An equipment rental firm needs a dual-head, dual-table desktop soldering robot. Its customers are small electronics makers who hire a machine for a few weeks at a time. One operator loads one table while two irons solder two like parts on the other.

Operators change often. They lean on the machine, spill flux on it and bump the irons into fixtures. Between hires it travels by van, and it must solder again without being realigned. One technician must be able to service it on a bench.

The firm will take 200 machines a year, at a build cost of about 6,500 euros each. Every site offers single-phase 230 V, compressed air at 4 to 8 bar in 8 mm tube, and fume extraction through a 50 mm hose. An emergency stop must cut the power to drives and heaters and keep the heads from dropping, in line with EN 60204-1.

| Need | Target or limit |
|---|---|
| Fixture with parts, each table | 150 x 120 mm, 60 mm high, 10 kg |
| Distance between the irons | 75 to 130 mm, set by hand |
| Load on the vertical motion, heads counted | 3 kg |
| Speed, horizontal / vertical | 600 / 250 mm/s |
| Repeatability at the tips | 0.05 mm |
| Tip temperature | up to 450 °C |
| Solder wire | 0.6 to 1.2 mm |
| Tip force on a board that stands 3 mm too high | 10 N at most |
| Hand leaning on a cover over a moving axis | 100 N, no lasting bend |
| Space, with hoses | 1050 wide x 700 deep x 950 mm high |
| Mass | 90 kg at most |
| Electrical load | 900 W at most |

## Design

**Who moves, the board or the irons**

The operator's hands are at one table while the irons work at the other, so I want the heads to stay on one line and the boards to come to them. Each table gets its own front-to-rear axis, and the heads travel only sideways and up. The alternative is two fixed tables and a head that moves in all three directions. That puts a second long axis under the whole gantry and brings hot irons forward to the loading place.

A 150 x 120 mm fixture sits on a 180 x 140 mm plate with M4 threads on a 20 mm grid. The tables stand 254 mm apart. The farthest sideways move is for cleaning: with the irons at their widest, the right tip reaches the cleaning box with the carriage 232 mm left of centre. A 500 mm stroke gives 250. At the front end of its travel a plate stands 70 mm clear of the tips for loading. Bringing its front edge under them takes 210 mm. The stroke is 350, which also takes the left board back to a jointed air hose for cooling.

The cross beam stands between two 40 x 80 mm columns. I considered a single column with a cantilever, which would open one side. The carriage is about 9 kg by estimate, plus 2 kg of solder. On my 639 mm aluminium channel, with a second moment of about 1.75 million mm⁴, 108 N at mid-span gives 108 x 639³ / (48 x 69,000 x 1.75 million) = 0.005 mm of sag. How far the overhanging carriage twists the channel is to be tested. A cantilever of that length sags sixteen times as much before its column bends, and the tips' height would change along the stroke.

**Belts across, a screw for height**

At 600 mm/s a 10 mm lead screw turns at 3,600 rpm, where a stepper has little torque left. A belt on a 20-tooth pulley of 3 mm pitch moves 60 mm a turn, so the motor runs at 600 rpm. There I count on 1 N m, or about 100 N. A loaded table is about 11.5 kg. At 5 m/s² it needs 58 N, plus some 10 N of friction. The cross axis, at 11 kg, needs about the same. One drive therefore serves all three horizontal axes: motor, seat, pulley, idler, tensioner and belt clamp. That helps the cost aim, as does running the steppers without encoders.

The belt has steel cords and is set to 50 N a strand. The motor hangs from a raised seat, so the belt pulls only 14.5 mm from its flange: 100 N x 14.5 mm = 1.5 N m on the shaft. The idler pin is heat-treated steel pressed into an aluminium slide, and a jack screw pushes the slide away from the motor to tighten the belt.

For height I take a 12 mm ball screw of 10 mm lead. A full motor step is 0.05 mm there, against 0.3 mm on the belt. At 250 mm/s the motor gives about 220 N. The 3 kg and the slide's own 1 kg or so need 39 N to hold and 20 N more to accelerate at 5 m/s². A ball screw can run back under that weight, so its motor has a power-off brake.

The wire feeders stay on the sideways carriage. Two feed motors and two 1 kg spools would use 2.6 of the 3 kg allowed on the vertical slide. The price is that wire tubes, air tubes and heater leads hang in loops to follow the stroke.

**Two tips that must agree**

Two separate vertical slides would let each iron find its own height, but they double the screw, motor and brake. I use one slide and let each iron float 4 mm on a short rail against a spring. Fully lifted, the spring is 8 mm shorter than free. At about 0.48 N/mm that is 3.8 N, and the iron's own 0.35 kg or so brings the tip force to about 7 N.

Both irons ride a miniature rail on a crossbar. Thumb nuts set them 65.5 to 148.5 mm apart and screws lock them. A trim screw sets each tip's height. A micrometer stage moves the right tip 1.5 mm each way, front to rear, to bring it in line with the left one. The right iron's needle arm is swung 20 degrees forward so that it passes in front of the left iron.

Each iron is a stainless barrel in a sleeve of glass-filled PPS, which slows the heat on its way to the aluminium holder. A knurled nut releases the tip by hand once it is cold.

**Built for 200 a year and a van**

At this volume I avoid moulds. Covers and most housings are laser-cut and bent steel, 1.2 or 1.5 mm thick. The beam's brackets and the carriages are milled 6061. The table beds and the beam are extruded channels, which leaves the back, rail lands, motor window and holes to mill. The fume intake is printed in PA12, because a hollow bell with an elbow would need a costly mould.

Dowels set the beds on a 12 mm chassis plate and the beam on its brackets, so those joints do not rest on screw friction alone in the van. The columns' feet do: each column stands on two M8 screws without a dowel. One dowel of each bed stands in a slot and only aims it, so the two cannot fight over hole spacing.

Each cover over a belt drive has a hat-shaped rib welded under it. Without its rib, a table cover under a 100 N hand reaches about 240 MPa, around the yield of mild sheet. With it the stress is about 31 MPa.

**Power, cables and getting at them**

Two heaters take 400 W, the drives' supply 212 W and the 24 V supply 150 W: 762 W in all, before losses. With a 350 W supply for the drives it would be 900 W, and nothing would be left for the losses. The emergency stop drops a safety relay. That cuts both heater controllers, opens a contactor in the drives' 36 V and takes the brake's current, whatever the motion board is doing.

The gantry's fixed wiring climbs a duct behind the right column, and a drag chain behind the beam serves the carriage. Supplies, drivers, computer and board stand on one tray. With the rear cover off, it draws out to the rear on slack loops.

Assembly runs upward. The beds and their drives go on the chassis, then the shell, columns and bottom pan, then the tables. The beam follows, then the vertical unit, and then the head, built on the bench. Ducts, canopy and monitor come next, and the wired tray and the rear cover go on last.

**Check against the brief**

- Fixture: met. The plate is 180 x 140 mm, and raised tips clear it by 71.5 mm. The drive carries 10 kg by the sum above.
- Iron distance: met, 65.5 to 148.5 mm.
- Vertical load of 3 kg: met, the moving mass needs 59 N of the 220 N.
- Speeds: met on motor force; the ramps are to be tested.
- Repeatability: to be tested. The columns are only 40 mm deep in the direction of the cross axis, so sway after a fast stop is my main doubt; its settling time has to be worked out.
- 450 °C: the controllers are rated for it. Whether the tips hold it at work, and how warm the holders and their PPS sleeves get, is to be tested; PPS melts near 280 °C.
- Wire: 1.2 mm met, since the narrowest bore is 1.7 mm. Feeding 0.6 mm is to be tested.
- Tip force: met by calculation, about 7 N.
- Bumped irons: missed. The 190 N that a belt axis can push, 210 mm below the crossbar's rail, puts 40 N m on a guide block rated for about 19. The irons need a breakaway mount.
- Leaning hand: met. The beam cover is the worse one, with about 48 MPa, sagging about 1.5 mm of the 2 mm above its carriage.
- Space: to be checked with the screens, doors and extraction hose. Without them the machine takes about 925 x 590 x 860 mm with the carriage at its right-hand end, where the feeder stands out past the base. Whether the hose can follow the head within the 110 mm left behind has to be worked out.
- Mass: about 78 kg by estimate, without the screens and doors; to be weighed with them.
- Electrical load: met by calculation. The 24 V units use only about 3.2 A, or 77 W, which is half of what their supply can give. Counting on 85% efficiency, the machine draws at most (400 + 212 + 77) / 0.85 = 811 W from the mains. Even 77% would keep it under 900 W. Three horizontal axes that still accelerate at full speed take 3 x 68 N x 0.6 m/s = 122 W of the drives' 212 W. Whether the other 90 W cover the losses in motors and drivers is to be tested.
- Stop circuit: to be tested. What reliability EN 60204-1 and the risk assessment ask of its single contactor has to be worked out first.
- Alignment after transport: not shown. The carriage and tables need transport locks, which the model lacks, and the columns' feet need dowels or a sum that shows they can't slip.
- Site supplies: met, with a 230 V inlet, a regulator for 8 mm tube and 8 bar, and a 50 mm hose spigot.
- Service by one technician: not shown. The tray draws out, but 78 kg needs a hoist, and a belt change has to be tried.
- Build cost: not costed. The shared belt drive, open-loop steppers, single vertical slide and bent sheet serve it.

Some weak spots stay open. A stepper that loses steps does not know it until it homes again, so each cycle must start at the home switches. The guides have no seals against flux but their blocks' wipers; the deck needs a raised rim beside them to keep spills out. The PA12 intake stands about 25 mm behind the hot barrels. PA12 melts near 180 °C, so a lining spun from 0.5 mm stainless steel covers the bell's rim and its inside. It stands at least 1 mm off the plastic, and three screws hold it at the bell's back, on brass sleeves. The bell's outside and its neck stay bare; how warm the plastic gets with the extraction off is to be tested.

Nothing guards the operator from the hot irons, or from axes that can push 190 N horizontally and 670 N downward. Before release the machine needs fixed screens, one of them between the tables, and at each loading place a door that unlocks only once its table stands still and the irons are away, and holds them there until it is shut; they add to the build cost. Until then safe loading is missed. What has to be worked out is where the screens run so that the heads still cross from table to table, how the doors open in front of the plates, and how their locks learn that a table stands still, since the steppers have no encoders. The model doesn't have the screens and doors yet.

design.py (build123d, millimetres) builds the pieces and their assembly, and ends with product, the parts list, where each made piece names the folder of its shop programs. Its other words: bodies: what moves as one, the first standing still; joins: how the copies of a body hold; joints: a tree, each at 0 in the pose drawn; stops: copies that meet at the end of a range; couples: gears, screws, belts and cables; springs: their two ends; cables: drawn only; order: each copy with the way it comes from, and how far; show: about six seconds of the product at work; carries: the load of its use; yearly: how many are made in a year; spec: the ratings, loads, sizes and flows of such a product; drives: what moves each axis; tools: tool points with their payload; tolerances: datums, sizes and fits that matter, by piece. Part 1 of 6:

FILE: design.py
"""Dual-head, dual-table benchtop soldering robot: X gantry, Z slide with two irons, two Y tables."""

import math
from collections import defaultdict, namedtuple
from contextlib import contextmanager

from build123d import *


UP, DOWN, LEFT, RIGHT, FRONT, REAR = (Vector(v) for v in [(0, 0, 1), (0, 0, -1), (-1, 0, 0), (1, 0, 0), (0, -1, 0), (0, 1, 0)])
BOTH = (-1, 1)
CUT = Mode.SUBTRACT

# ---------------------------------------------------------------- standard parts
PITCH = {2: 0.4, 2.5: 0.45, 3: 0.5, 4: 0.7, 5: 0.8, 6: 1, 8: 1.25}
CLEARANCE = {2: 2.4, 2.5: 2.9, 3: 3.4, 4: 4.5, 5: 5.5, 6: 6.6, 8: 9}
COUNTERBORE = {2: 4.3, 2.5: 5, 3: 6, 4: 8, 5: 9.5, 6: 11, 8: 14}
CAP, BUTTON, SUNK, GRUB, HEX = "ISO4762", "ISO7380", "ISO10642", "ISO4026", "ISO4017"
CAP_HEAD = {2: 3.8, 2.5: 4.5, 3: 5.5, 4: 7, 5: 8.5, 6: 10, 8: 13}
BUTTON_HEAD = {3: 5.7, 4: 7.6, 5: 9.5, 8: 14}
SUNK_HEAD = 2.24  # times the thread's diameter
CLINCH = {3: (4.2, 6.3, 1.5), 4: (5.4, 7.9, 2)}  # shank, body, height
BEARINGS = {685: (5, 6.9, 11, 5), 688: (8, 10.6, 16, 5), 698: (8, 11.5, 19, 6), 625: (5, 8.5, 16, 5)}  # bore, inner ring, outside, width
Guide = namedtuple("Guide", "name rail_w rail_h pitch screw sunk block_w block_l height gap across along deep")
MGN9 = Guide("MGN9H", 9, 6.5, 20, 3, 3.5, 20, 39.9, 10, 2, 15, 16, 3)
MGW9 = Guide("MGW9C", 18, 7, 30, 3, 4.5, 30, 39.3, 12, 2.9, 21, 12, 3)
MGN12 = Guide("MGN12C", 12, 8, 25, 3, 4.5, 27, 34.7, 13, 3, 20, 15, 3.5)
MGN15 = Guide("MGN15C", 15, 10, 40, 3, 4.5, 32, 42.1, 16, 4, 25, 20, 4)
RAIL_HOLE, RAIL_HOLE_POSITION = 3.5, 0.1  # MGN and MGW rails; the zone that holds the beam's threads under them
NEMA23_W, NEMA23_BOLTS, NEMA23_PILOT, NEMA23_FLANGE, NEMA23_SHAFT, NEMA23_REACH = 57, 47.14, 38.1, 5, 8, 24  # NEMA 23 face
NEMA17_W, NEMA17_BOLTS, NEMA17_PILOT, NEMA17_SHAFT, NEMA17_REACH = 42, 31, 22, 5, 22  # NEMA 17 face
SHAFT_FLAT, RING_GRIP, RING_PLAY, SEAT_GRIP, DOWEL_GRIP = 0.5, 0.01, 0.01, 0.006, 0.02  # bearings: N7 in the housing (H7 where one floats), k5 on a shaft that turns
BUFFERS = {"Buffer": (10, 3), "Tall buffer": (12, 11), "Box buffer": (10, 7)}
BUFFER_H = BUFFERS["Tall buffer"][1]
RAIL_PIN, BLOCK_PIN, FRAME_PIN = (3, 8), (4, 16), (5, 16)  # dowels
DOWEL_PLAY, DOWEL_LEAD_IN = 0.05, 0.3
TUBE_D, TUBE_THREAD = 4, 8  # PTFE tube 4 x 2, screwed into M4 at its ends
TIE_PAD, TIE_RISE = 19, 6.5
SENSOR_L, SENSOR_W, SENSOR_H, SENSOR_BASE, SENSOR_HOLES, SENSOR_SLOT = 26, 12, 14, 4, 19, (5, 8)
FAN_W, FAN_T, FAN_HOLES, FAN_HOLE = 60, 15, 50, 4.3

X_TRAVEL, Y_TRAVEL, Z_TRAVEL = 500, 350, 100
X_POSE, Y_POSE, Z_POSE = 141, {-1: 0, 1: 208}, 30  # from the middle, from the front, from the lowest
IRON_X = {-1: -56.5, 1: 64}
IRON_RANGE = {-1: [-11, 28], 1: [-27, 17]}
FLOAT, STAGE_TRAVEL = 4, 1.5

# ---------------------------------------------------------------- base
WIDTH, DEPTH, FOOT_H, DECK = 750, 495, 20, 138
THICK, THIN = 1.5, 1.2  # steel sheet
HALF = WIDTH / 2
BASE_KNEE, BASE_SWEEP, SLOPE = 175, 55, 30
SHELL_LIP, PAN_LIP = 18, 22
PAN_TOP = FOOT_H + THICK
BUTTON_Z, BUTTON_HOLE, BUTTON_BEZEL = 124, 19.2, 24
BUTTON_X = {"power": -326, "left table": -31, "right table": 31, "start": 226, "stop": 276, "reset": 326}
STOP_AT, STOP_HOLE = (330, 64), 22.2
BASE_ROCKER_AT, BASE_ROCKER_HOLE = (-337, 62), (12.9, 19.2)
CONTROLLER_AT, CONTROLLER_FACE, CONTROLLER_BODY, CONTROLLER_DEEP = (-259, 61), (80, 64), (72, 56), 80
CHASSIS_T, CHASSIS_Y, CHASSIS_HALF = 12, (110, 456), 372
FOOT_D, POST_D, POSTS = 40, 25, [(s * 325, y) for y in (135, 435) for s in BOTH]
TRAY_HALF, TRAY_FRONT, TRAY_LIP, TRAY_LEDGE, TRAY_TOP = 294, 58, 12, 10, PAN_TOP + THICK
RUNNER_Y, RUNNER_FOOT, RUNNER_PLAY = (150, 480), 16.5, 0.5
HOSE_AT, HOSE_BRACKET = (-222, 515, 128), (30, 32, 26)

# ---------------------------------------------------------------- belt drive, the same in X and both Y: x from idler to motor, z up from the bed's back
FLOOR, CHANNEL, DATUM_H, SKIM = 8, 58, 1.5, 0.5  # SKIM: what is milled off the extrusion
BELT_PITCH, TEETH, BELT_W, BELT_T, BELT_Z = 3, 20, 15, 1.2, 25
PULLEY_D, PULLEY_FLANGE, PULLEY_Z = 18.3, 23, (16, 34)
MOTOR_Z, MOTOR_WINDOW, MOTOR_SEAT_X, MOTOR_SEAT_TOP = 10.5, 60, (-58, 27), 16.5  # the shaft runs right through the pulley
IDLER_Z, PIN_COLLAR, PIN_PLAY = PULLEY_Z, 6.8, 0.008  # the pin is g6: the inner rings stand still, and slide on
SLIDE_X, SLIDE_W, SLIDE_T, SLIDE_STROKE = (-12, 24), 48, 6, (-1.5, 7)  # at its slackest the belt passes over the flanges
JACK_X, JACK_W, JACK_T = (32, 42), 44, 7
CLAMP_TEETH, CLAMP_HALF, CLAMP_Z, CLAMP_ROOF, CLAMP_SLOT, CLAMP_HOLLOW, BELT_PLATE_T = 6, 21, (18.5, 37), 33.5, 3.4, 3, 2
CLAMP_L, GROOVE_D, GROOVE_IN = CLAMP_TEETH * BELT_PITCH, 1.8, 0.3  # HTD 3M
FLAG_Y, FLAG_T, FLAG_Z = -18, 2, 24.5

# ---------------------------------------------------------------- Y axes and tables
Y_CENTRE, Y_IDLER, Y_CENTRES = 127, 65, 399
Y_BED_X, Y_BED_W, Y_BED_H, Y_RAILS, Y_RAIL_L, Y_BLOCKS = (-27, 426), 100, 24, 38, 432, 18.5
Y_START = 24  # the carriage's middle at the front end
Y_MID = Y_START + Y_TRAVEL / 2
BED_Z = DECK - THICK - Y_BED_H
CHASSIS_Z = (BED_Z - CHASSIS_T, BED_Z)
Y_CARRIAGE_L, Y_CARRIAGE_W, Y_CARRIAGE_T = 72, 148, 8
Y_CARRIAGE_Z = Y_BED_H + MGN12.height
Y_END_T, Y_BUFFERS, Y_CRUSH = 9, 17, 5.5
Y_END_AT = Y_TRAVEL / 2 + Y_CARRIAGE_L / 2 + Y_CRUSH + Y_END_T / 2
Y_COVER_L, Y_COVER_W, Y_COVER_H, Y_SKIRT, Y_EAR, Y_COVER_R = 454, 144, 29, 8, 10.5, 3
Y_OPENING = (Y_RAIL_L + 1, 91)  # the deck lies on the bed all round it
PLATE_W, PLATE_L, PLATE_T, PLATE_TOP, PLATE_SHIFT, GRID, GRID_COUNT = 180, 140, 8, 218, 11, 20, (7, 9)
CHEEK_T, CHEEK_L, CHEEK_DOWEL_X = 10, 88, PLATE_SHIFT - 2 * GRID
TABLE_TOP = PLATE_TOP - BED_Z - Y_CARRIAGE_Z
DROSS_X, DROSS_W, DROSS_L, DROSS_H, DROSS_SKIRT, DROSS_MOUTH = -151, 84, 44, 35, 9, (-8, 44, 26)
HAT_CROWN, HAT_BRIM, HAT_H, HAT_SLOPE = 40, 12, 6.5, 30  # the covers' stiffeners

# ---------------------------------------------------------------- gantry
COLUMN_X, COLUMN_FRONT, COLUMN_W, COLUMN_D, COLUMN_CORES, CORE_D = 352, 373, 40, 80, 20, 6.8
COLUMN_Y = COLUMN_FRONT + COLUMN_D / 2
SLOT_MOUTH, SLOT_LIP, SLOT_W, SLOT_WAIST, SLOT_DEEP = 8.2, 4, 20, 6.5, 12  # 40 series profile, slot 8
HEIGHT, ARM_T, ARM_W, ARM_Y = 855, 15, 38, (92, 453)
COLUMN_L = HEIGHT - THIN - ARM_T - DECK
DUCT_Z, DUCT_SCREWS, DUCT_NUTS = (138.5, 794.5), 123.5, (173.5, 253.5)
DUCT_D = DEPTH - COLUMN_FRONT - COLUMN_D
DUCT_MID = sum(DUCT_Z) / 2
ANGLE_T, ANGLE_H, ANGLE_LEG = 2, 24, 31
PANEL_Z = (600, 794)
BEAM_Y, BEAM_Z, BEAM_W, BEAM_H = 427, 637, 98, 36  # its back; it stands between the columns
WEB_T, WEB_H, BEAM_FOOT, TOE_L = 11, 92, (15, 12), 23  # the beam's brackets
WEB_X = COLUMN_X - COLUMN_W / 2 - WEB_T
BEAM_HALF = WEB_X - 1.5
X_CENTRES, X_RAILS, X_RAIL_L, X_BLOCKS = 549, 39.5, 635, 38
X_MID = X_CENTRES / 2
BEAM_X = (X_MID - BEAM_HALF, X_MID + BEAM_HALF)
X_CARRIAGE_L, X_CARRIAGE_W, X_CARRIAGE_T, BRIDGE_W, BRIDGE_H = 120, 124, 8, 11, 13
X_CARRIAGE_Z = BEAM_H + MGN15.height
X_COVER_L, X_COVER_W, X_COVER_Z, X_COVER_LIP = 710, 98, 70, 8
STRIP_X = (-318, -238)
CHAIN_X, CHAIN_Y, CHAIN_Z, CHAIN_R, CHAIN_W, CHAIN_H, CHAIN_TAIL = -10, 454, 668, 38, 43, 18, 75
CHAIN_LOOP, CHAIN_TRAY_X, CHAIN_TRAY_FLANGE = X_POSE + CHAIN_TAIL, (-40, 245), 22

# ---------------------------------------------------------------- canopy (z from its roof), monitor and side box
CANOPY_FRONT, CANOPY_KNEE, CANOPY_SWEEP, CANOPY_SLOPE, CANOPY_H, CANOPY_RETURN = 12, 195, 38, 21, 60, 25
SHELF_X, SHELF_Y, SHELF_DROP, SHELF_FLANGE = (-300, 30), (62, 222), 12, 22
SHELF_WALL_Y = (SHELF_Y[0], 180)  # a hand's width short of the passing Z housing
MONITOR_AT, MONITOR_W, MONITOR_H, MONITOR_D, SCREEN, VESA = (190.5, 48, 699.5), 290, 228, 45, (246, 184.5), 100
HANGER_T, HANGER_W, HANGER_FOOT, BOOM_T = 3, 160, 60, 10  # the monitor's bracket and boom
BOOM_Z = (-THIN - ARM_T - BOOM_T, -THIN - ARM_T)
BOX_AT, BOX_W, BOX_H, BOX_D = (-379, 340, 329), 119, 238, 105
BOX_CONTROLLER_AT, BOX_ROCKER_AT, BOX_ROCKER_HOLE, BOX_GLAND_AT = (-61, 32), (-90, -76), (22, 30), (-65, 75)
BRACKET_H, BRACKET_T, BRACKET_X, EAR_W, EAR_T = 162, 5, (THICK, 43), 18, 2
BRACKET_Y = COLUMN_FRONT - BOX_AT[1] - BRACKET_T

# ---------------------------------------------------------------- Z housing: from the bottom of the Z plate's back
Z_BOTTOM, Z_HALF, Z_PLATE_T, Z_PLATE_H = 541, 54, 10, 215
Z_CHEEK_T, Z_CHEEK_D, Z_CHEEK_H = 6, 60, 306
Z_COVER_FRONT, Z_COVER_KNEE, Z_COVER_Y = -71, 28, (-58, -42)
Z_RAIL_X, Z_RAIL_L, Z_RAIL_Z, Z_BLOCKS = -23, 190, 109, 23
SCREW_X, SCREW_Y, SCREW_D, LEAD, JOURNAL_D = 22, -29, 12, 10, 8
LOWER_T, UPPER_Z, UPPER_W, SUPPORT_D, MOTOR_PLATE_T = 11, (162, 177), 42, 35, 6
LOCKNUT_H, COUPLING_Z, COUPLING_D, COUPLING_HUB, SCREW_Z = 7, (185, 213), 25, 10, (3, 196)
FOOT_SEAT, FOOT_SHOULDER_D, FOOT_FLOAT = 4, 10, 1  # the screw's floating bearing
SADDLE_Z, SADDLE_X, SADDLE_FRONT, NUT_H, NUT_D, NUT_FLANGE, NUT_BOLTS = (15 + Z_POSE, 103 + Z_POSE), (-40, -3, 43), -46, 30, 24, (40, 30, 10), 32
SADDLE_MID = sum(SADDLE_Z) / 2
SADDLE_BACK = -Z_PLATE_T - MGN15.height
Z_FLAG_X, Z_SENSOR_Z = -47, 194
DROP_W, DROP_T, DROP_BOTTOM, RIB_W, RIB_T, RIB_Z = 52, 14, -133, 10, 4, (-68, 115)
DROP_FRONT = SADDLE_FRONT - DROP_T
WING_W, WING_H, WING_LEG_H, WING_FRONT, WING_BACK = 46, 52, 42, -63, (-22, -46)
SPINDLE_AT, SPINDLE_D, SPINDLE_L, SPINDLE_CAP = (-36, 209), 12, 88, (15, 14)

# ---------------------------------------------------------------- left wire feeder: from the feed wheel's axis, on the plate's face
FEEDER_X, FEEDER_Z, FEEDER_T = 105, 67, 8
FEEDER_PLATE_X, FEEDER_PLATE_Z, FEEDER_LOBE = (-29, 52), (-14, 55), (-3, -33)
WHEEL_D, WHEEL_W, WHEEL_HUB, WIRE_Y = 20, 5, 12, -10
ROLLER_X, WIRE_X = -(WHEEL_D + BEARINGS[625][2]) / 2, -WHEEL_D / 2 - 0.5  # the middle of a 1 mm wire
LEVER_W, LEVER_Y, LEVER_PIVOT, LEVER_SPRING, LEVER_SWING = 10, (-6.5, -0.5), 40, 22, 3
THUMB_TAB_W, THUMB_TAB_Y, THUMB_TAB_Z = 4, -30, (-16, -10.5)
FEED_SPRING_D, FEED_WIRE, FEED_SPRING_L, FEED_SPRING_FREE = 4.2, 0.7, 15, 19.5
OUTLET_Z, OUTLET_H, OUTLET_X, OUTLET_D, OUTLET_ARM = -25, 16, (-29, -4), 15, -62
GUIDE_W, GUIDE_Z, GUIDE_T, BOBBINS, BOBBIN_D, BOBBIN_GROOVE, BOBBIN_BORE = 16, (19, 66), 6.5, (27, 50), 17, 1, 4.05
GUIDE_X = WIRE_X + 0.5 + BOBBIN_D / 2 - BOBBIN_GROOVE  # the wire runs in the bobbins' grooves

# ---------------------------------------------------------------- head: from the middle of the crossbar's rail seat
BAR_L, BAR_T, BAR_Z = 226, 10, (-17, 37)
HEAD_Y, HEAD_Z = DROP_FRONT - BAR_T, -112  # in the Z housing's frame
ROD_D, ROD_Y, ROD_Z, ROD_END_W, ROD_END_D = 6, -14, 29, 11, 20
BAR_RAIL_L, BAR_PINS = BAR_L - 2 * ROD_END_W, (86, 96)
THUMB_D, THUMB_W, THUMB_X = 24, 5, -28.5
TROLLEY_X, TROLLEY_Y, TROLLEY_Z, APRON_T, APRON_BOTTOM = (-34, 18), (-24, -1), (3, 37), {-1: 5.5, 1: 3.5}, -17
STAGE_AT, STAGE_W, STAGE_H, STAGE_HOLES, ANGLE_PLATE_T, STAGE_LEG_T = (-5, -50, 31), 40, 19, 32, 6, 4  # the middle of its top
THIMBLE_AT, THIMBLE_D, THIMBLE_Y = (0, -16), 13, (-42, -56)  # from there
BACK_W, BACK_T, BACK_Z = 32, 6, (-95, 2)
BACK_Y = -MGN9.height - APRON_T[-1]
FLOAT_RAIL_L, FLOAT_RAIL_Z, FLOAT_BLOCK_Z = 50, -67, -69
HOLDER_W, HOLDER_D, HOLDER_Z, HOLDER_CHAMFER, WAIST_W, WAIST_Z, WAIST_T = 27, 22, (-92, -29), 11, 15, (-84, -54), 5.3
HOLDER_BACK = BACK_Y - BACK_T - MGW9.height
SOCKET_D, SOCKET_L, SOCKET_FLANGE, PLUG_NOSE, PLUG_LATCH, LEAD_WAY = 9, 9, (10.5, 1.2), 7, 2, (8, 52)  # push-pull size 0
TRIM_AT, LUG_T = (-8, -37.5), 6.5
FLOAT_SPRING_D, FLOAT_WIRE, FLOAT_POCKET, FLOAT_SPRING_FREE = 5.5, 0.4, 8, 16
LUG_Z = (HOLDER_Z[1] + FLOAT, HOLDER_Z[1] + FLOAT + LUG_T)
IRON_Y = HOLDER_BACK - HOLDER_D / 2
HOOD_AT, HOOD_R, HOOD_Y, HOOD_NECK, HOOD_WALL = (0, -119), 52, (-10, 42), 48, 2.5
SPIGOT_D, SPIGOT_L, ELBOW_R, ELBOW_ANGLE = 50, 26, 30, 60  # for a 50 mm extraction hose
LINING_T, LINING_GAP, LINING_R, LINING_SCREW_R = 0.5, 1.5, (53, 47.5, 36, 23), 30.5  # radii: over the rim, mouth, back, outlet

# ---------------------------------------------------------------- iron: from the holder's underside, on the iron's axis
SLEEVE_D, SLEEVE_L, SLEEVE_FLANGE, SHANK_D, SHANK_L = 12, 34, (22, 4), 10, 23
BARREL_D, BARREL_NECK, BARREL_Z, BARREL_BORE, BARREL_THREAD = 17, 14, (-35, -48, -60), 7, (12, 1)
SLEEVE_NUT_D, SLEEVE_NUT_Z, TIP_D, TIP_Z = 15.5, (-49, -87, -92), 9, -117.5
HEATER_D, HEATER_Z = 6.8, (-94, -38)
ARM_CLAMP_Z, ARM_CLAMP_X, ARM_CLAMP_W, POST_X, NEEDLE_POST = (-30, -20), (-34, 18), 14, -23, (4, 40)
SWIVEL_AT, SWIVEL_LEAN, SWIVEL_SIZE, NEEDLE_X, NEEDLE_SPLAY = (-42, -68), 37.5, (26, 8, 10), 7, {"wire": 3.5, "air": 9}
ARM_SWING = {-1: 0, 1: 20}  # the right needles pass in front of the left iron
NEEDLE_D, NEEDLE_BORE, NEEDLE_L, UNION_D, UNION_L = 3.2, 2.2, {"wire": 51, "air": 45}, 6, 18
NEEDLE_OUT, CANNULA = {"wire": 22, "air": 19}, (1.7, 2.1, (-25, 0))  # passes wire to 1.6 mm


# ================================================================ features
HOLES, FOLDS, SLITS = [], [], []  # the holes, bends and slits of the piece in hand
DRILLED = True  # False leaves holes and slits in their tables only: the blank


def wide(size, middle=0):
    return middle - size / 2, middle + size / 2


def at(point, way=UP, x=None):
    """A place whose z axis points that way."""
    return Plane(origin=point, z_dir=way, x_dir=x).location


def outline(points, radii=()):
    face = Face(Wire.make_polygon([Vector(p) for p in points]))
    for point, r in zip(points, radii):
        if r:
            face = face.fillet_2d(r, [face.vertices().sort_by_distance(point)[0]])
    return face


def prism(axis, span, corners, mode=Mode.ADD):
    """Extrudes an outline along x, y or z. Corners are (u, v) or (u, v, radius) on the two other axes, in their order."""
    k = "xyz".index(axis)
    sketch = outline([(*c[:k], min(span), *c[k:2]) for c in corners], [c[2] if len(c) > 2 else 0 for c in corners])
    extrude(sketch, amount=abs(span[1] - span[0]), dir=(RIGHT, REAR, UP)[k], mode=mode)


def rectangle(u, v, r=0):
    return [(u[0], v[0], r), (u[1], v[0], r), (u[1], v[1], r), (u[0], v[1], r)]


def block(x, y, z, mode=Mode.ADD, r=0, along="z"):
    spans = dict(x=x, y=y, z=z)
    prism(along, spans.pop(along), rectangle(*spans.values(), r), mode)


def spun(profile):
    return Solid.revolve(outline([(r, 0, z) for r, z in profile]), 360, Axis.Z)


def turned(profile, place=Location(), mode=Mode.ADD):
    """Revolves a profile of (radius, z) about the place's z axis."""
    revolve(place * outline([(r, 0, z) for r, z in profile]), Axis.Z.located(place), mode=mode)


def disc(d, z, place=Location(), mode=Mode.ADD, bore=0):
    turned([(bore / 2, z[0]), (d / 2, z[0]), (d / 2, z[1]), (bore / 2, z[1])], place, mode)


def polygon(corners, across_flats):
    r = across_flats / 2 / math.cos(math.pi / corners)
    return [(r * math.cos(2 * math.pi * k / corners), r * math.sin(2 * math.pi * k / corners)) for k in range(corners)]


def holes(seats, way, d, depth, tap=0, start=0, sink=None, mouth=0, kind="drill"):
    """Holes that run from start to depth under the seats, against way. kind: drill (ends in its point), flat, ream or bore.
    tap: the pitch of a thread of diameter d, whose core hole goes two pitches further. sink: a counterbore (diameter, height) over the seat; mouth: a 90 degree countersink's diameter."""
    HOLES.extend(dict(at=Vector(s), way=Vector(way), d=d, depth=depth, tap=tap, start=start, sink=sink, mouth=mouth, kind=kind) for s in seats)
    r = d / 2
    profile = [(0, sink[1]), (sink[0] / 2, sink[1]), (sink[0] / 2, 0), (r, 0)] if sink else [(0, -start), (mouth / 2, -start), (r, r - mouth / 2 - start)] if mouth else [(0, -start), (r, -start)]
    profile.append((r, -depth))
    if tap and kind == "drill":
        r, depth = r - tap / 2, depth + 2 * tap
        profile += [(r, 2 * tap - depth), (r, -depth)]
    profile.append((0, -depth - r * math.tan(math.radians(31)) * (kind == "drill")))
    if DRILLED:
        with Locations(*[at(s, way) for s in seats]):
            add(spun(profile), mode=CUT)


def slit(x, y, z):
    """A saw cut, from x[0] outside to x[1]."""
    SLITS.append((x, y, z))
    if DRILLED:
        block(x, y, z, CUT)


class Screws(namedtuple("Screws", "kind d length way seats")):
    """Like screws: the way their heads face, and the points on which they bear."""

    def moved(self, place):
        turn = Location((0, 0, 0), place.orientation)
        return self._replace(way=(turn * Pos(self.way)).position, seats=[(place * Pos(Vector(s))).position for s in self.seats])

    def deeper(self, by):
        return self.moved(Pos(self.way * -by))


def cleared(screws, sink=0):
    """Clearance holes, counterbored so high over the seat."""
    holes(screws.seats, screws.way, CLEARANCE[screws.d], screws.length + 1, sink=sink and (COUNTERBORE[screws.d], sink), mouth=(screws.kind == SUNK) * (SUNK_HEAD * screws.d + 0.1), kind="flat")


def tapped(screws, through=0, start=0):
    """Threads to 1.5 pitches past the screws' tips, or right through to that depth under the seats."""
    pitch = PITCH[screws.d]
    holes(screws.seats, screws.way, screws.d, through or screws.length + math.ceil(3 * pitch) / 2, pitch, start, kind="flat" if through else "drill")


def clinched(screws, grip):
    """Holes for self-clinching nuts, in a sheet whose far face lies grip under the seats."""
    holes(screws.seats, screws.way, CLINCH[screws.d][0], grip + 1, kind="flat")


def reamed(seats, way, pin, depth, tight=True, through=False):
    """Holes for dowels, which are pressed into one piece and slide into the other."""
    holes(seats, way, pin[0] - DOWEL_GRIP if tight else pin[0] + DOWEL_PLAY, depth + (1 if through else 1.5), mouth=pin[0] + 2 * DOWEL_LEAD_IN, kind="ream")


def threaded(taps):
    """The tapped holes of a bought unit."""
    holes(taps.seats, taps.way, taps.d, taps.length, kind="flat")


def folded(t, inward, root, *walls, r=None):
    """Sheet metal. root and each wall's corners lie on the outside; a wall is (corners, number of the wall that it is bent from[, inside radius]).
    Walls that meet without a bend stand apart by a seam."""
    faces, parents = [[Vector(p) for p in w] for w in [root, *(w[0] for w in walls)]], [None, *(w[1] for w in walls)]
    radii = [None, *(w[2] if len(w) > 2 else r or t for w in walls)]
    edges = lambda f: list(zip(f, f[1:] + f[:1]))
    normal = lambda f: sum((a.cross(b) for a, b in edges(f)), Vector()).normalized()

    def shared(f, g):
        for i, (a, b) in enumerate(edges(f)):
            u = (b - a).normalized()
            for j, (c, d) in enumerate(edges(g)):
                s = sorted([(c - a).dot(u), (d - a).dot(u)])
                if (c - a).cross(u).length + (d - a).cross(u).length < 1e-4 and min(s[1], (b - a).length) - max(s[0], 0) > t:
                    return i, j, u.dot(d - c) > 0

    for face, parent in zip(faces, parents):
        if normal(face).dot(inward) > 0 if parent is None else shared(faces[parent], face)[2]:
            face.reverse()
    normals = [normal(f) for f in faces]
    inwards = [[n.cross(b - a).normalized() for a, b in edges(f)] for f, n in zip(faces, normals)]
    setbacks, bends = [[0] * len(f) for f in faces], []
    for k, face in enumerate(faces):
        for p in range(k):
            if found := shared(faces[p], face):
                i, j, _ = found
                angle, convex = normals[p].get_angle(normals[k]), inwards[k][j].dot(normals[p]) < 0
                slant = math.tan(math.radians(angle / 2))
                setbacks[p][i] = setbacks[k][j] = (radii[k] + t * convex) * slant if p == parents[k] else t * slant + 0.2
                if p == parents[k]:
                    bends.append((p, i, k, j, angle, convex))
    flats = []
    for face, ways, back in zip(faces, inwards, setbacks):
        cosines = [ways[i - 1].dot(ways[i]) for i in range(len(face))]
        flats.append([face[i] + (ways[i - 1] * (back[i - 1] - c * back[i]) + ways[i] * (back[i] - c * back[i - 1])) / (1 - c * c) for i, c in enumerate(cosines)])
    solids = [Solid.extrude(outline(f), n * -t) for f, n in zip(flats, normals)]
    FOLDS.append(dict(t=t, corners=flats[0], normal=normals[0]))
    for p, i, k, j, angle, convex in bends:
        (a, b), (d, c), n, out = edges(flats[p])[i], edges(flats[k])[j], normals[p], -inwards[p][i]
        u, bent = (b - a).normalized(), lambda side: any((q, e) == (p, side % len(faces[p])) for q, e, *_ in bends)
        relief = lambda step, side: max(step, t / 2 * (bent(side) or 0.001 < abs(step) < 0.2))  # where two bends meet, or two edges nearly line up
        a, b = a + u * relief((c - a).dot(u), i - 1), b - u * relief((b - d).dot(u), i + 1)
        axis = Axis(a - n * (radii[k] + t), n.cross(out)) if convex else Axis(a + n * radii[k], out.cross(n))
        solids.append(Solid.revolve(outline([a, b, b - n * t, a - n * t]), angle, axis))
        FOLDS.append(dict(corners=flats[k], normal=normals[k], parent=p, edge=(a, b), out=out, axis=axis, angle=angle, convex=convex, r=radii[k]))
    add(solids[0].fuse(*solids[1:], tol=1e-5))


def wall(a, b, way):
    """The corners of a flange on the edge from a to b."""
    return [Vector(a), Vector(b), Vector(b) + way, Vector(a) + way]


def window(place, size, r=1, deep=3):
    """A cut-out through the sheet under a place."""
    extrude(place * outline([(*c[:2], 1) for c in rectangle(wide(size[0]), wide(size[1]))], [r] * 4), amount=deep + 1, dir=-Plane(place).z_dir, mode=CUT)


def pierce(place, d):
    holes([place.position], Plane(place).z_dir, d, 3, start=-1, kind="flat")


def faceted(knee, sweep, inset, z, front=0, half=HALF):
    """The four corners of a three-faced front, from left to right, set in by inset."""
    angle = math.atan2(sweep, HALF - knee)
    x, y = knee - inset * math.tan(angle / 2), front + inset
    end = y + (half - x) * math.tan(angle)
    return [(-half, end, z), (-x, y, z), (x, y, z), (half, end, z)]


def on_front(x, z):
    """A place on the outside of the base's front or slope."""
    inset = max(z - (DECK - SLOPE), 0)
    corners = [Vector(c) for c in faceted(BASE_KNEE, BASE_SWEEP, inset, z)]
    a, b = next((a, b) for a, b in zip(corners, corners[1:]) if x <= b.X)
    along = (b - a).normalized()
    return at(a + (b - a) * ((x - a.X) / (b.X - a.X)), along.cross(UP) + UP * bool(inset), along)


def rail_screws(guide, length):
    """A screw in each of a rail's holes; in the rail's own frame: x along it from its middle, z up from its seat."""
    count = int((length - guide.pitch / 2) // guide.pitch) + 1
    return Screws(CAP, guide.screw, 10 if guide.rail_h > 7 else 8, UP, [((k - (count - 1) / 2) * guide.pitch, 0, guide.rail_h - guide.sunk) for k in range(count)])


def block_screws(guide, places, length, grip, kind=CAP):
    """The screws of guide blocks that stand at these places on their rails' seats."""
    seats = [(place * Pos(u * guide.along / 2, v * guide.across / 2, guide.height + grip)).position for place in places for u in BOTH for v in BOTH]
    return Screws(kind, guide.screw, length, Plane(places[0]).z_dir, seats)


def square(side, z):
    return [(u * side / 2, v * side / 2, z) for u in BOTH for v in BOTH]


# ================================================================ frames of the sub-assemblies
Y_AXIS = {s: at((s * Y_CENTRE, Y_IDLER, BED_Z), UP, REAR) for s in BOTH}
TABLE = {s: Y_AXIS[s] * Pos(Y_START + Y_POSE[s], 0, Y_CARRIAGE_Z) for s in BOTH}
Y_TOP = Pos(Y_MID, 0, Y_BED_H + THICK)  # the cover and end blocks, on the deck
X_AXIS = at((-X_MID, BEAM_Y, BEAM_Z), FRONT, RIGHT)
X_CARRIAGE = X_AXIS * Pos(X_MID + X_POSE, 0, X_CARRIAGE_Z)
HOUSING = Pos(X_POSE, BEAM_Y - X_CARRIAGE_Z - X_CARRIAGE_T - BRIDGE_H, Z_BOTTOM)
SCREW_AXIS = Pos(SCREW_X, SCREW_Y, 0)
Z_RAIL = at((Z_RAIL_X, -Z_PLATE_T, Z_RAIL_Z), FRONT, UP)
Z_GUIDE_BLOCKS = [Z_RAIL * Pos(SADDLE_MID - Z_RAIL_Z + s * Z_BLOCKS, 0, 0) for s in BOTH]
Z_SENSOR_LEAD = (Z_FLAG_X, 0, Z_SENSOR_Z + 16.5)
Z_SENSOR = at((Z_FLAG_X, -Z_PLATE_T, Z_SENSOR_Z), FRONT, UP)
FEEDER = {s: Pos(s * FEEDER_X, -Z_CHEEK_D - FEEDER_T, FEEDER_Z) for s in BOTH}
HEAD = Pos(0, HEAD_Y, HEAD_Z)
BAR_RAIL = at((0, 0, 0), FRONT, RIGHT)
FLOAT_RAIL = at((0, BACK_Y - BACK_T, FLOAT_RAIL_Z), FRONT, UP)
FLOAT_BLOCK = FLOAT_RAIL * Pos(FLOAT_BLOCK_Z - FLOAT_RAIL_Z, 0, 0)
IRON = Pos(0, IRON_Y, HOLDER_Z[0])
IRON_PLUG = at((HOLDER_W / 2 - HOLDER_CHAMFER / 2, IRON_Y, HOLDER_Z[1] - HOLDER_CHAMFER / 2), UP + RIGHT)
ARM = {s: IRON * Rot(0, 0, ARM_SWING[s]) for s in BOTH}
STAGE = Pos(*STAGE_AT)
TIP_LINE = (HOUSING * HEAD * IRON).position.Y
DROSS = Pos(DROSS_X, TIP_LINE, DECK + Y_COVER_H)
HOSE_ROOT = Pos(*HOSE_AT)
SWIVEL = Pos(SWIVEL_AT[0], 0, SWIVEL_AT[1]) * Rot(0, -SWIVEL_LEAN, 0)
NEEDLES = {use: Pos(s * NEEDLE_X, 0, 0) * Rot(0, s * NEEDLE_SPLAY[use], 0) for use, s in [("wire", 1), ("air", -1)]}  # both aim at the tip's point
CANOPY = Pos(0, 0, HEIGHT)
MONITOR = at(MONITOR_AT, FRONT, RIGHT)
BOX = Pos(*BOX_AT)
COLUMN = {s: Pos(s * COLUMN_X, COLUMN_Y, DECK) for s in BOTH}
DUCT = {s: Pos(s * COLUMN_X, COLUMN_FRONT + COLUMN_D, DUCT_MID) * Rot(0, 90 - 90 * s, 0) for s in BOTH}  # its screws face inward
CABLE_WAY, CABLE_WAY_SIZE = {s: Pos(s * (COLUMN_X - 1), DEPTH - DUCT_D / 2 - 1.5, DECK) for s in BOTH}, (28, 32)
BACK_WALL = at((0, DEPTH + THIN, 0), REAR, LEFT)  # x runs to the left, y up


# ================================================================ fasteners, each in the frame of its sub-assembly
# Button screws clamp thin sheet, and are bought with a locking patch (DIN 267-28), which bears being undone for service.
# The other screws on the axes and the head go in with medium threadlocker; the two trim screws have a nylon patch.
# base
COLUMN_BOLTS = Screws(CAP, 8, 55, DOWN, [(0, s * COLUMN_CORES, CHASSIS_Z[0] - DECK) for s in BOTH])
POST_BOLTS = Screws(CAP, 8, 25, UP, [(x, y, BED_Z) for x, y in POSTS])
FOOT_STUDS = Screws(CAP, 8, 16, DOWN, [(x, y, FOOT_H) for x, y in POSTS])
PAN_SCREWS = [Screws(BUTTON, 4, 6, RIGHT * s, [(s * HALF, y, FOOT_H + 13) for y in (110, 400)]) for s in BOTH]
REAR_LOW, REAR_TRAY, REAR_HIGH = (Screws(BUTTON, 4, 6, REAR, [(x, DEPTH + THIN, z) for x in xs]) for xs, z in [((-335, 335), FOOT_H + 13), ((-150, 150), FOOT_H + 13), ((-300, 0, 300), DECK - 11.5)])
RUNNER = [Pos(s * (TRAY_HALF + RUNNER_PLAY), sum(RUNNER_Y) / 2, PAN_TOP) * Rot(0, 0, 90 - 90 * s) for s in BOTH]
RUNNER_SCREWS = Screws(BUTTON, 4, 6, UP, [(10, s * 140, THICK) for s in BOTH])
Unit = namedtuple("Unit", "size places grams thread holes flange")  # without a flange, its holes are tapped from below
UNITS = {"Motor supply": Unit((115, 215, 30), [(-226, 237)], 660, 4, [(u * 25, v * 75) for u in BOTH for v in BOTH], 0),  # LRS-200
         "Logic supply": Unit((97, 159, 30), [(226, 205)], 480, 3, [(-16.5, -55.5), (-16.5, 22.5)], 0),  # LRS-150
         "Computer": Unit((150, 100, 40), [(0, 424)], 900, 4, [p[:2] for p in square(75, 0)], 0),  # VESA 75
         "Axis driver": Unit((75, 118, 34), [(-226, 415), (-45, 312), (45, 312), (226, 370)], 280, 4, [(0, s * 56) for s in BOTH], 3),  # DM542
         "Feed driver": Unit((55, 86, 21), [(s * Y_CENTRE, 300) for s in BOTH], 100, 3, [(0, s * 40) for s in BOTH], 2)}  # DM422; they pass under the Y motors
UNIT_AT = {name: [Pos(x, y, TRAY_TOP) for x, y in u.places] for name, u in UNITS.items()}
UNIT_TAPS = {name: Screws(CAP, u.thread, u.thread + 1, DOWN, [(*p, 0) for p in u.holes]) for name, u in UNITS.items() if not u.flange}
UNIT_SCREWS = {name: Screws(BUTTON, u.thread, 2 * u.thread, UP, [(*p, u.flange) for p in u.holes]) if u.flange else UNIT_TAPS[name]._replace(kind=BUTTON).deeper(-THICK) for name, u in UNITS.items()}
BOARD_AT, BOARD_SIZE, BOARD_T, STANDOFF_H = (0, 193), (160, 100), 1.6, 8
BOARD = Pos(*BOARD_AT, PAN_TOP + STANDOFF_H)
BOARD_SCREWS = Screws(BUTTON, 3, 6, UP, [(u * (BOARD_SIZE[0] / 2 - 5), v * (BOARD_SIZE[1] / 2 - 5), BOARD_T) for u in BOTH for v in BOTH])
BOARD_PLUGS = {**{f"driver {k + 1}": (20 * k - 50, 42) for k in range(6)}, "supply": (-73, 22), "serial": (73, 18), "brake supply": (74, 3), "carriage": (73, -14), "valves": (-73, -10), "fan": (-73, -28),
               "panel": (-52, -42), **{name: (14 * k - 26, -42) for k, name in enumerate(["Y1 home", "Y2 home", "X home", "relay", "left heat", "right heat"])}}
DIN_RAIL, DIN_L, TERMINALS_X, RELAY_X, CONTACTOR_X = Pos(0, 95, TRAY_TOP), 180, -50, 13, 62
LUG_THICK = 0.8
EARTH_SCREW = Screws(BUTTON, 4, 8, UP, [(0, 0, 2 * LUG_THICK)])
PAN_EARTH, SHELL_EARTH, COVER_EARTH, BOX_EARTH = Pos(-20, 40, PAN_TOP), at((HALF - THICK, 85, 80), LEFT, REAR), at((255, DEPTH, 62), FRONT, RIGHT), at((-THIN, 55, -95), LEFT, UP)
CHASSIS_EARTH, TRAY_EARTH = at((80, 140, CHASSIS_Z[0]), DOWN, LEFT), at((-125, 140, TRAY_TOP), UP, FRONT)
DIN_SCREWS = Screws(BUTTON, 4, 6, UP, [(s * (DIN_L / 2 - 10), 0, 1) for s in BOTH])
INLET, FAN, VALVE, MAINS_GLAND, HEATER_GLAND, SIGNAL_GLAND = (BACK_WALL * Pos(x, z, -THIN) for x, z in [(-215, 75), (0, 80), (215, 80), (350, 70), (292, 70), (266, 70)])
INLET_TAPS = Screws(CAP, 3, 5, UP, [(s * 20, 0, 0) for s in BOTH])
FAN_SCREWS = Screws(BUTTON, 4, 20, UP, square(FAN_HOLES, 0))
VALVE_TAPS = Screws(CAP, 4, 8, UP, [(s * 20, -12, 0) for s in BOTH])
HOSE_PORT, AIR_PORT = Pos(13, 10, 0), Pos(-13, 10, 0)
REAR_UNIT_SCREWS = [taps._replace(kind=BUTTON, length=length).deeper(-THIN).moved(place) for taps, length, place in [(INLET_TAPS, 5, INLET), (FAN_SCREWS, FAN_SCREWS.length, FAN), (VALVE_TAPS, 8, VALVE)]]

# belt drive
MOTOR_SCREWS = Screws(CAP, 4, 10, DOWN, square(NEMA23_BOLTS, -NEMA23_FLANGE))
MOTOR_SEAT_SCREWS = Screws(CAP, 4, 12, UP, [(x, s * 8, MOTOR_SEAT_TOP - 4.2) for x in (-52, -36) for s in BOTH])
PULLEY_SCREW = Screws(GRUB, 4, 4, RIGHT, [(NEMA23_SHAFT / 2 - SHAFT_FLAT + 4, 0, BELT_Z)])
SLIDE_SCREWS = Screws(BUTTON, 4, 12, UP, [(sum(SLIDE_X) / 2, s * 19, FLOOR + SLIDE_T) for s in BOTH])
JACK_SCREWS = Screws(BUTTON, 4, 12, UP, [(sum(JACK_X) / 2, s * 15, FLOOR + JACK_T) for s in BOTH])
JACK = Screws(CAP, 3, 20, RIGHT, [(SLIDE_X[1] + 20, 0, FLOOR + JACK_T / 2)])
BELT_SCREWS = Screws(GRUB, 3, 8, REAR, [(s * 5, PULLEY_D / 2 + BELT_T + BELT_PLATE_T + 8, BELT_Z - 1) for s in BOTH])
CLAMP_TAPS = Screws(CAP, 3, 5, UP, [(s * 5.5, 17, CLAMP_Z[1]) for s in BOTH])
SENSOR_SCREWS = Screws(CAP, 3, 8, UP, [(s * SENSOR_HOLES / 2, 0, SENSOR_BASE) for s in BOTH])
HOME, HOME_LEAD = Pos(-29, FLAG_Y, MOTOR_SEAT_TOP), Pos(MOTOR_SEAT_X[0] - 7, FLAG_Y, FLOOR)  # from the motor's axis

# Y axes and tables
BED_DOWELS = [(x, 0, 0) for x in (70, 300)]
BED_SLOT_RUN, BED_SLOT_W = 2, FRAME_PIN[0] + DOWEL_PLAY  # the front dowel places the bed; the rear one stands in a slot, and only aims it
BED_SCREWS = Screws(BUTTON, 5, 16, UP, [(x, s * 18, FLOOR) for x, _, _ in BED_DOWELS for s in BOTH])
Y_RAIL = [Pos(Y_MID, s * Y_RAILS, Y_BED_H) for s in BOTH]
Y_RAIL_SCREWS = rail_screws(MGN12, Y_RAIL_L)
Y_GUIDE_BLOCKS = [Pos(u * Y_BLOCKS, v * Y_RAILS, -MGN12.height) for v in BOTH for u in BOTH]
Y_BLOCK_SCREWS = block_screws(MGN12, Y_GUIDE_BLOCKS, 8, 5)
Y_CLAMP_SCREWS = CLAMP_TAPS._replace(length=10).deeper(CLAMP_Z[1] - 5)
Y_END_SCREWS = Screws(CAP, 3, 25, UP, [(0, s * Y_RAILS, 17) for s in BOTH])
Y_END = [Y_TOP * Pos(s * Y_END_AT, 0, 0) * Rot(0, 0, 90 - 90 * s) for s in BOTH]  # its buffer faces -x
Y_COVER_SCREWS = [Screws(BUTTON, 3, 8, REAR * s, [(-1.5, s * Y_COVER_W / 2, 8)]) for s in BOTH]
DROSS_SCREWS = Screws(BUTTON, 4, 6, UP, [(11 - DROSS_W / 2, s * 11, THIN) for s in BOTH])
CHEEK_Y = Y_CARRIAGE_W / 2 + CHEEK_T / 2
GRID_EDGE = GRID * (GRID_COUNT[1] - 1) / 2
CHEEK_SCREWS = [Screws(CAP, 4, 16, REAR * s, [(u * 20, s * (CHEEK_Y + 0.5), Y_CARRIAGE_T / 2) for u in BOTH]) for s in BOTH]
PLATE_SCREWS = {s: Screws(SUNK, 4, 16, UP, [(PLATE_SHIFT + u * GRID, s * GRID_EDGE, TABLE_TOP) for u in BOTH]) for s in BOTH}
PLATE_DOWEL = (4, 36)
DOWEL_LOCK = {s: Screws(CAP, 4, 16, LEFT, [(CHEEK_DOWEL_X - PLATE_DOWEL[0] / 2 - 16, s * GRID_EDGE, TABLE_TOP - 32)]) for s in BOTH}

# gantry
X_END = [Pos(X_MID + s * WEB_X, 0, 0) * Rot(0, 0, 90 - 90 * s) for s in BOTH]  # a beam bracket; x runs toward its column
WEB_SCREWS = Screws(CAP, 5, 16, LEFT, [(WEB_T - 5.5, v * 27, BEAM_Y - COLUMN_Y + k * COLUMN_CORES) for k in BOTH for v in BOTH])
WEB_DOWEL, FOOT_DOWEL = (0, 0, BEAM_Y - COLUMN_Y), (-BEAM_FOOT[0] / 2, 0, 0)
BEAM_SCREWS = Screws(CAP, 5, 20, DOWN, [(-BEAM_FOOT[0] / 2, v * y, -BEAM_FOOT[1]) for v in BOTH for y in (14, X_RAILS)])
X_RAIL = [Pos(X_MID, s * X_RAILS, BEAM_H) for s in BOTH]
X_RAIL_SCREWS = rail_screws(MGN15, X_RAIL_L)
X_GUIDE_BLOCKS = [Pos(u * X_BLOCKS, v * X_RAILS, -MGN15.height) for v in BOTH for u in BOTH]
X_BLOCK_SCREWS = block_screws(MGN15, X_GUIDE_BLOCKS, 8, 4.5)
RISER_H = X_CARRIAGE_Z - CLAMP_Z[1]
X_CLAMP_SCREWS = CLAMP_TAPS._replace(length=25).deeper(CLAMP_Z[1] - 5)
BRIDGE_Y = (X_CARRIAGE_W - BRIDGE_W) / 2
BRIDGE_SCREWS = Screws(CAP, 5, 25, UP, [(u * X_BLOCKS, v * BRIDGE_Y, X_CARRIAGE_T + BRIDGE_H + 4.5) for v in BOTH for u in BOTH])
X_COVER_SCREWS = Screws(BUTTON, 4, 8, UP, [(WEB_T + TOE_L - 6, s * 39, X_COVER_Z) for s in BOTH])
STRIP = at((sum(STRIP_X) / 2, BEAM_Y - BEAM_H / 2, BEAM_Z - BEAM_W / 2), DOWN, RIGHT)
STRIP_SCREWS = Screws(BUTTON, 3, 6, UP, [(s * 28, -2, THIN) for s in BOTH])
STRIP_EARTH = STRIP * Pos(0, -2, THIN) * Rot(0, 0, -90)
CHAIN_END = {"fixed": Pos(CHAIN_X, CHAIN_Y, CHAIN_Z), "moving": Pos(X_POSE, CHAIN_Y, CHAIN_Z + 2 * CHAIN_R)}
CHAIN_SCREWS = Screws(BUTTON, 3, 8, UP, [(-8, s * 12, 3) for s in BOTH])
CHAIN_TRAY_SCREWS = Screws(BUTTON, 4, 8, REAR, [(x, BEAM_Y + THICK, CHAIN_Z - 13) for x in (-25, 90, 205)])
ANGLE_SCREW = Screws(BUTTON, 5, 12, REAR, [(0, ANGLE_T, 0)])
DUCT_SCREW = Screws(BUTTON, 3, 6, LEFT, [(-COLUMN_W / 2, DUCT_D / 2, 0)])
ANGLE = [Pos(0, 0, s * DUCT_SCREWS) for s in BOTH]
DUCT_BACK_SCREWS = {s: Screws(BUTTON, 4, 6, REAR, [(0, DUCT_D + THIN, s * z) for z in DUCT_NUTS]) for s in BOTH}
ROOF_BOLTS = Screws(BUTTON, 8, 30, UP, [(0, COLUMN_Y + s * COLUMN_CORES, 0) for s in BOTH])
ARM_SCREWS = Screws(BUTTON, 5, 12, UP, [(0, y, 0) for y in (130, 260)])
SHELF_SCREWS = Screws(BUTTON, 4, 6, UP, [(x + s * 13, y, 0) for s, x in zip(BOTH, SHELF_X) for y in (SHELF_WALL_Y[0] + 20, SHELF_WALL_Y[1] - 20)])
MONITOR_BACK = MONITOR_AT[1] + MONITOR_D
BOOM_Y = (MONITOR_BACK, MONITOR_BACK + HANGER_FOOT)
BOOM_SCREWS = Screws(CAP, 6, 20, DOWN, [(0, y, BOOM_Z[0]) for y in (BOOM_Y[0] + 10, BOOM_Y[1] - 10)])
HANGER_SCREWS = Screws(BUTTON, 5, 12, DOWN, [(MONITOR_AT[0] + s * 60, MONITOR_BACK + y, BOOM_Z[0] - HANGER_T) for s in BOTH for y in (16, 50)])
VESA_TAPS = Screws(CAP, 4, 9, DOWN, square(VESA, -MONITOR_D))  # VESA 100
VESA_SCREWS = VESA_TAPS._replace(kind=BUTTON, length=10).deeper(-HANGER_T).moved(CANOPY.inverse() * MONITOR)
BRACKET_SCREWS = Screws(BUTTON, 5, 14, FRONT, [(-COLUMN_X - BOX_AT[0], BRACKET_Y, s * 72.5) for s in BOTH])
EAR_SCREWS = Screws(BUTTON, 4, 6, FRONT, [(11, BRACKET_Y - EAR_T, s * 61) for s in BOTH])
BOX_SCREWS = [Screws(BUTTON, 3, 6, RIGHT * s, [((s - 1) * BOX_W / 2, BOX_D - 12, z * 90) for z in BOTH]) for s in BOTH]

# Z housing
Z_RAIL_SCREWS = rail_screws(MGN15, Z_RAIL_L)
Z_RAIL_PINS = [(Z_RAIL_X + (MGN15.rail_w + RAIL_PIN[0]) / 2, -Z_PLATE_T, Z_RAIL_Z + s * 60) for s in BOTH]  # the rail is pushed against them
Z_BLOCK_SCREWS = block_screws(MGN15, Z_GUIDE_BLOCKS, 16, 12.5)
LOWER_SCREWS = Screws(CAP, 4, 16, REAR, [(x, 0, LOWER_T / 2) for x in (-40, 0, 44)])
UPPER_SCREWS = Screws(CAP, 4, 16, REAR, [(SCREW_X + s * 15, 0, sum(UPPER_Z) / 2) for s in BOTH])
LOWER_DOWELS, UPPER_DOWELS = [(x, 0, LOWER_T / 2) for x in (-20, 32)], [(SCREW_X + s * 7, 0, sum(UPPER_Z) / 2) for s in BOTH]
MOTOR_DOWELS = [(x, -Z_PLATE_T / 2, Z_PLATE_H) for x in (-24, 34)]
BEARING_CAP_SCREWS = Screws(BUTTON, 3, 8, UP, [(SCREW_X + s * 15, SCREW_Y, UPPER_Z[1] + THICK) for s in BOTH])
FIXED_SEAT = UPPER_Z[1] - 2 * BEARINGS[698][3]
MOTOR_PLATE_SCREWS = Screws(CAP, 4, 16, UP, [(x, -Z_PLATE_T / 2, Z_PLATE_H + MOTOR_PLATE_T) for x in (-34, -14)])
Z_MOTOR = SCREW_AXIS * at((0, 0, Z_PLATE_H + MOTOR_PLATE_T), DOWN, RIGHT)
Z_MOTOR_SCREWS = MOTOR_SCREWS.moved(Z_MOTOR)
NUT_SCREWS = Screws(CAP, 4, 20, UP, [(SCREW_X + s * NUT_BOLTS / 2, SCREW_Y, SADDLE_Z[0] + NUT_H + NUT_FLANGE[2]) for s in BOTH])

DROP_SCREWS = Screws(CAP, 5, 20, FRONT, [(x, DROP_FRONT + 5.5, z) for x, z in [(-19, SADDLE_MID - Z_BLOCKS), (-19, SADDLE_MID + Z_BLOCKS), (1, SADDLE_Z[0] + 8)]])
RIB_SCREWS = Screws(BUTTON, 4, 12, FRONT, [(0, DROP_FRONT - RIB_T, z) for z in (RIB_Z[0] + 19.5, RIB_Z[1] - 19.5)])
Z_CHEEK = {s: Pos(s * (Z_HALF + Z_CHEEK_T / 2), 0, 0) for s in BOTH}


def through_cheek(kind, d, length, points, side=1, over=0):
    """Screws that go through or into a Z cheek from that side, at these (y, z)."""
    return Screws(kind, d, length, RIGHT * side, [(side * (Z_CHEEK_T / 2 + over), y, z) for y, z in points])


Z_CHEEK_SCREWS = {s: through_cheek(BUTTON, 4, 14, [(-Z_PLATE_T / 2, z) for z in (22, 100, 175)], s) for s in BOTH}
Z_COVER_SCREWS = {s: through_cheek(BUTTON, 3, 10, [(Z_COVER_Y[1] - 5.5, z) for z in (100, 290)], s) for s in BOTH}
WING_SCREWS = {s: through_cheek(BUTTON, 3, 6, [(-32, z) for z in (8, 34)], s, THIN) for s in BOTH}
SPINDLE_SCREW = {s: through_cheek(BUTTON, 5, 16, [SPINDLE_AT], -s) for s in BOTH}
LID_SCREWS = Screws(BUTTON, 3, 8, REAR, [(0, THIN, z) for z in (235, 290)])
FEEDER_SCREWS = Screws(CAP, 3, 12, FRONT, [(0, -Z_CHEEK_D - FEEDER_T + 3, FEEDER_Z + z) for z in (-6, 47)])
CHAIN_ARM_T, CHAIN_ARM_X, CHAIN_ARM_Z = 2, (-18, 28), (180, CHAIN_END["moving"].position.Z - Z_BOTTOM)
CHAIN_ARM_SCREWS = Screws(BUTTON, 4, 10, REAR, [(x, CHAIN_ARM_T, CHAIN_ARM_Z[0] + 10) for x in (-10, 20)])
JUNCTION, JUNCTION_SIZE = at((sum(CHAIN_ARM_X) / 2, 42, CHAIN_ARM_Z[1]), UP, REAR), (56, 24, 24)
JUNCTION_SCREWS = Screws(CAP, 3, 8, UP, [(s * (JUNCTION_SIZE[0] / 2 - 3.5), 0, 4) for s in BOTH])
LID_HOLE = at((-38, THIN, 268), REAR)

# left feeder
FEED_MOTOR = at((0, FEEDER_T, 0), FRONT, DOWN)
FEED_MOTOR_TAPS = Screws(CAP, 3, 5, UP, square(NEMA17_BOLTS, 0))
FEED_MOTOR_SCREWS = Screws(SUNK, 3, 12, FRONT, [(u * NEMA17_BOLTS / 2, 0, v * NEMA17_BOLTS / 2) for u, v in [(-1, -1), (-1, 1), (1, 1)]])
WHEEL_SCREW = Screws(GRUB, 3, 4, RIGHT, [(NEMA17_SHAFT / 2 - SHAFT_FLAT + 4, 0, 4)])
ROLLER_SCREW = Screws(CAP, 5, 10, FRONT, [(0, WIRE_Y - WHEEL_W / 2, 0)])
PIVOT_SCREW = Screws(CAP, 3, 5, FRONT, [(ROLLER_X, 0, LEVER_PIVOT)])
SEAT = Pos(FEEDER_PLATE_X[0], 0, LEVER_SPRING)
SEAT_W, SEAT_H = 10, 16
SEAT_SCREWS = Screws(CAP, 3, 16, LEFT, [(-SEAT_W, FEEDER_T / 2, s * 4.5) for s in BOTH])
OUTLET = Pos(0, 0, OUTLET_Z)
OUTLET_SCREWS = Screws(CAP, 3, 16, FRONT, [(-18, -OUTLET_D + 4, s * 4) for s in BOTH])
NOZZLE = Pos(WIRE_X, WIRE_Y, -OUTLET_H / 2)
BOBBIN_PIVOTS = PIVOT_SCREW._replace(seats=[(GUIDE_X, -GUIDE_T, z) for z in BOBBINS])
GUIDE_SCREWS = Screws(CAP, 2.5, 10, FRONT, [(GUIDE_X + s * 3.5, -GUIDE_T + 2, sum(BOBBINS) / 2) for s in BOTH])
WIRE_SENSOR_SCREW = Screws(CAP, 3, 10, FRONT, [(GUIDE_X, -GUIDE_T - 4.5, GUIDE_Z[1] - 3.5)])

# head
BAR_SCREWS = Screws(CAP, 5, 16, FRONT, [(s * 20, 5.2, z) for s in BOTH for z in (-10, 14)])
BAR_RAIL_SCREWS = rail_screws(MGN9, BAR_RAIL_L)
BAR_RAIL_PINS = [(s * x, 0, -(MGN9.rail_w + RAIL_PIN[0]) / 2) for s in BOTH for x in BAR_PINS]  # the rail lies on them
STOP_PINS = {s: (IRON_X[s] + IRON_RANGE[s][s < 0] + TROLLEY_X[s < 0] - s * RAIL_PIN[0] / 2, 0, ROD_Z - 1) for s in BOTH}  # they keep the irons apart
ROD_END = [Pos(s * (BAR_L - ROD_END_W) / 2, 0, 0) for s in BOTH]
ROD_END_SCREWS = Screws(CAP, 4, 20, FRONT, [(0, -13, z) for z in (-3, 18)])
ROD_SCREW = Screws(GRUB, 3, 5, UP, [(0, ROD_Y, ROD_Z + ROD_D / 2 + 5)])
HOOD_TAB, LIMITER_D, LIMITER_BORE, LIMITER_FLANGE = 5, 6, 4.4, (9, 1)
HOOD_SCREWS = Screws(BUTTON, 4, 14, REAR, [(s * 8, SADDLE_FRONT - HEAD_Y + HOOD_TAB + LIMITER_FLANGE[1], 2) for s in BOTH])
LIMITER_SEATS = HOOD_SCREWS.deeper(LIMITER_FLANGE[1]).seats
LINING_BACK = HOOD_Y[1] - HOOD_TAB - LIMITER_FLANGE[1] - LINING_T
LINING_SCREWS = Screws(BUTTON, 4, 12, FRONT, [(HOOD_AT[0] + u * LINING_SCREW_R, LINING_BACK, HOOD_AT[1] + v * LINING_SCREW_R) for u, v in [(-1, 0), (1, 0), (0, -1)]])  # clear of the elbow
LINING_LIMITERS = LINING_SCREWS.deeper(LINING_T + LIMITER_FLANGE[1])
TROLLEY_SCREWS = {-1: block_screws(MGN9, [BAR_RAIL], 5, 2.5), 1: block_screws(MGN9, [BAR_RAIL], 6, APRON_T[1], SUNK)}
LOCK_SCREW = Screws(CAP, 3, 8, UP, [(14, ROD_Y, ROD_Z + ROD_D / 2 + 8)])
STAGE_LEG_SCREWS = Screws(SUNK, 4, 16, FRONT, [(STAGE_AT[0] + s * 12, TROLLEY_Y[0] - STAGE_LEG_T, 20.5) for s in BOTH])
STAGE_TAPS = {"top": Screws(CAP, 3, 6, UP, square(STAGE_HOLES, 0)), "slide": Screws(CAP, 3, 6, DOWN, square(STAGE_HOLES, -STAGE_H))}
STAGE_SCREWS = {face: taps._replace(kind=BUTTON, length=10).deeper(-ANGLE_PLATE_T).moved(STAGE) for face, taps in STAGE_TAPS.items()}
BACK_SCREWS = {side: Screws(CAP, 3, length, FRONT, [(s * 11.5, BACK_Y - grip, z) for s in BOTH for z in (-2, -13)]) for side, length, grip in [(-1, 8, 3), (1, 12, BACK_T + ANGLE_PLATE_T)]}
FLOAT_RAIL_SCREWS = rail_screws(MGW9, FLOAT_RAIL_L)
HOLDER_SCREWS = block_screws(MGW9, [FLOAT_BLOCK], 8, WAIST_T)
LUG_SCREWS = Screws(CAP, 3, 10, REAR, [(x, BACK_Y - 3, sum(LUG_Z) / 2) for x in (-10, -2)])
TRIM_SCREW = Screws(HEX, 3, 25, UP, [(*TRIM_AT, LUG_Z[1])])
SOCKET_SCREW = Screws(GRUB, 3, 5, REAR, [(IRON_PLUG * Pos(0, 0, -SOCKET_L / 2)).position + REAR * (SOCKET_D / 2 + 5)])
HEATER_SCREW = Screws(GRUB, 3, 3, REAR, [(0, HEATER_D / 2 + 3, HEATER_Z[1] - 4)])
SLEEVE_SCREW = Screws(GRUB, 4, 8, RIGHT, [(SLEEVE_D / 2 + 8, IRON_Y, HOLDER_Z[0] + 3.5)])
ARM_CLAMP_SCREWS = Screws(CAP, 3, 12, FRONT, [(x, -ARM_CLAMP_W / 2, sum(ARM_CLAMP_Z) / 2) for x in (ARM_CLAMP_X[0] + 4, ARM_CLAMP_X[1] - 4)])
LINK_Z = ARM_CLAMP_Z[1] + 4 - NEEDLE_POST[1] + 5
LINK_SCREW = Screws(CAP, 3, 6, RIGHT, [(POST_X + NEEDLE_POST[0] / 2 + 6, 0, LINK_Z)])
SWIVEL_SCREW = Screws(CAP, 3, 14, FRONT, [(0, -SWIVEL_SIZE[1] / 2, 0)])
NEEDLE_SCREWS = {use: Screws(GRUB, 3, 5, RIGHT * s, [(s * (NEEDLE_D / 2 + 5), 0, 0)]).moved(NEEDLES[use]) for use, s in [("wire", 1), ("air", -1)]}
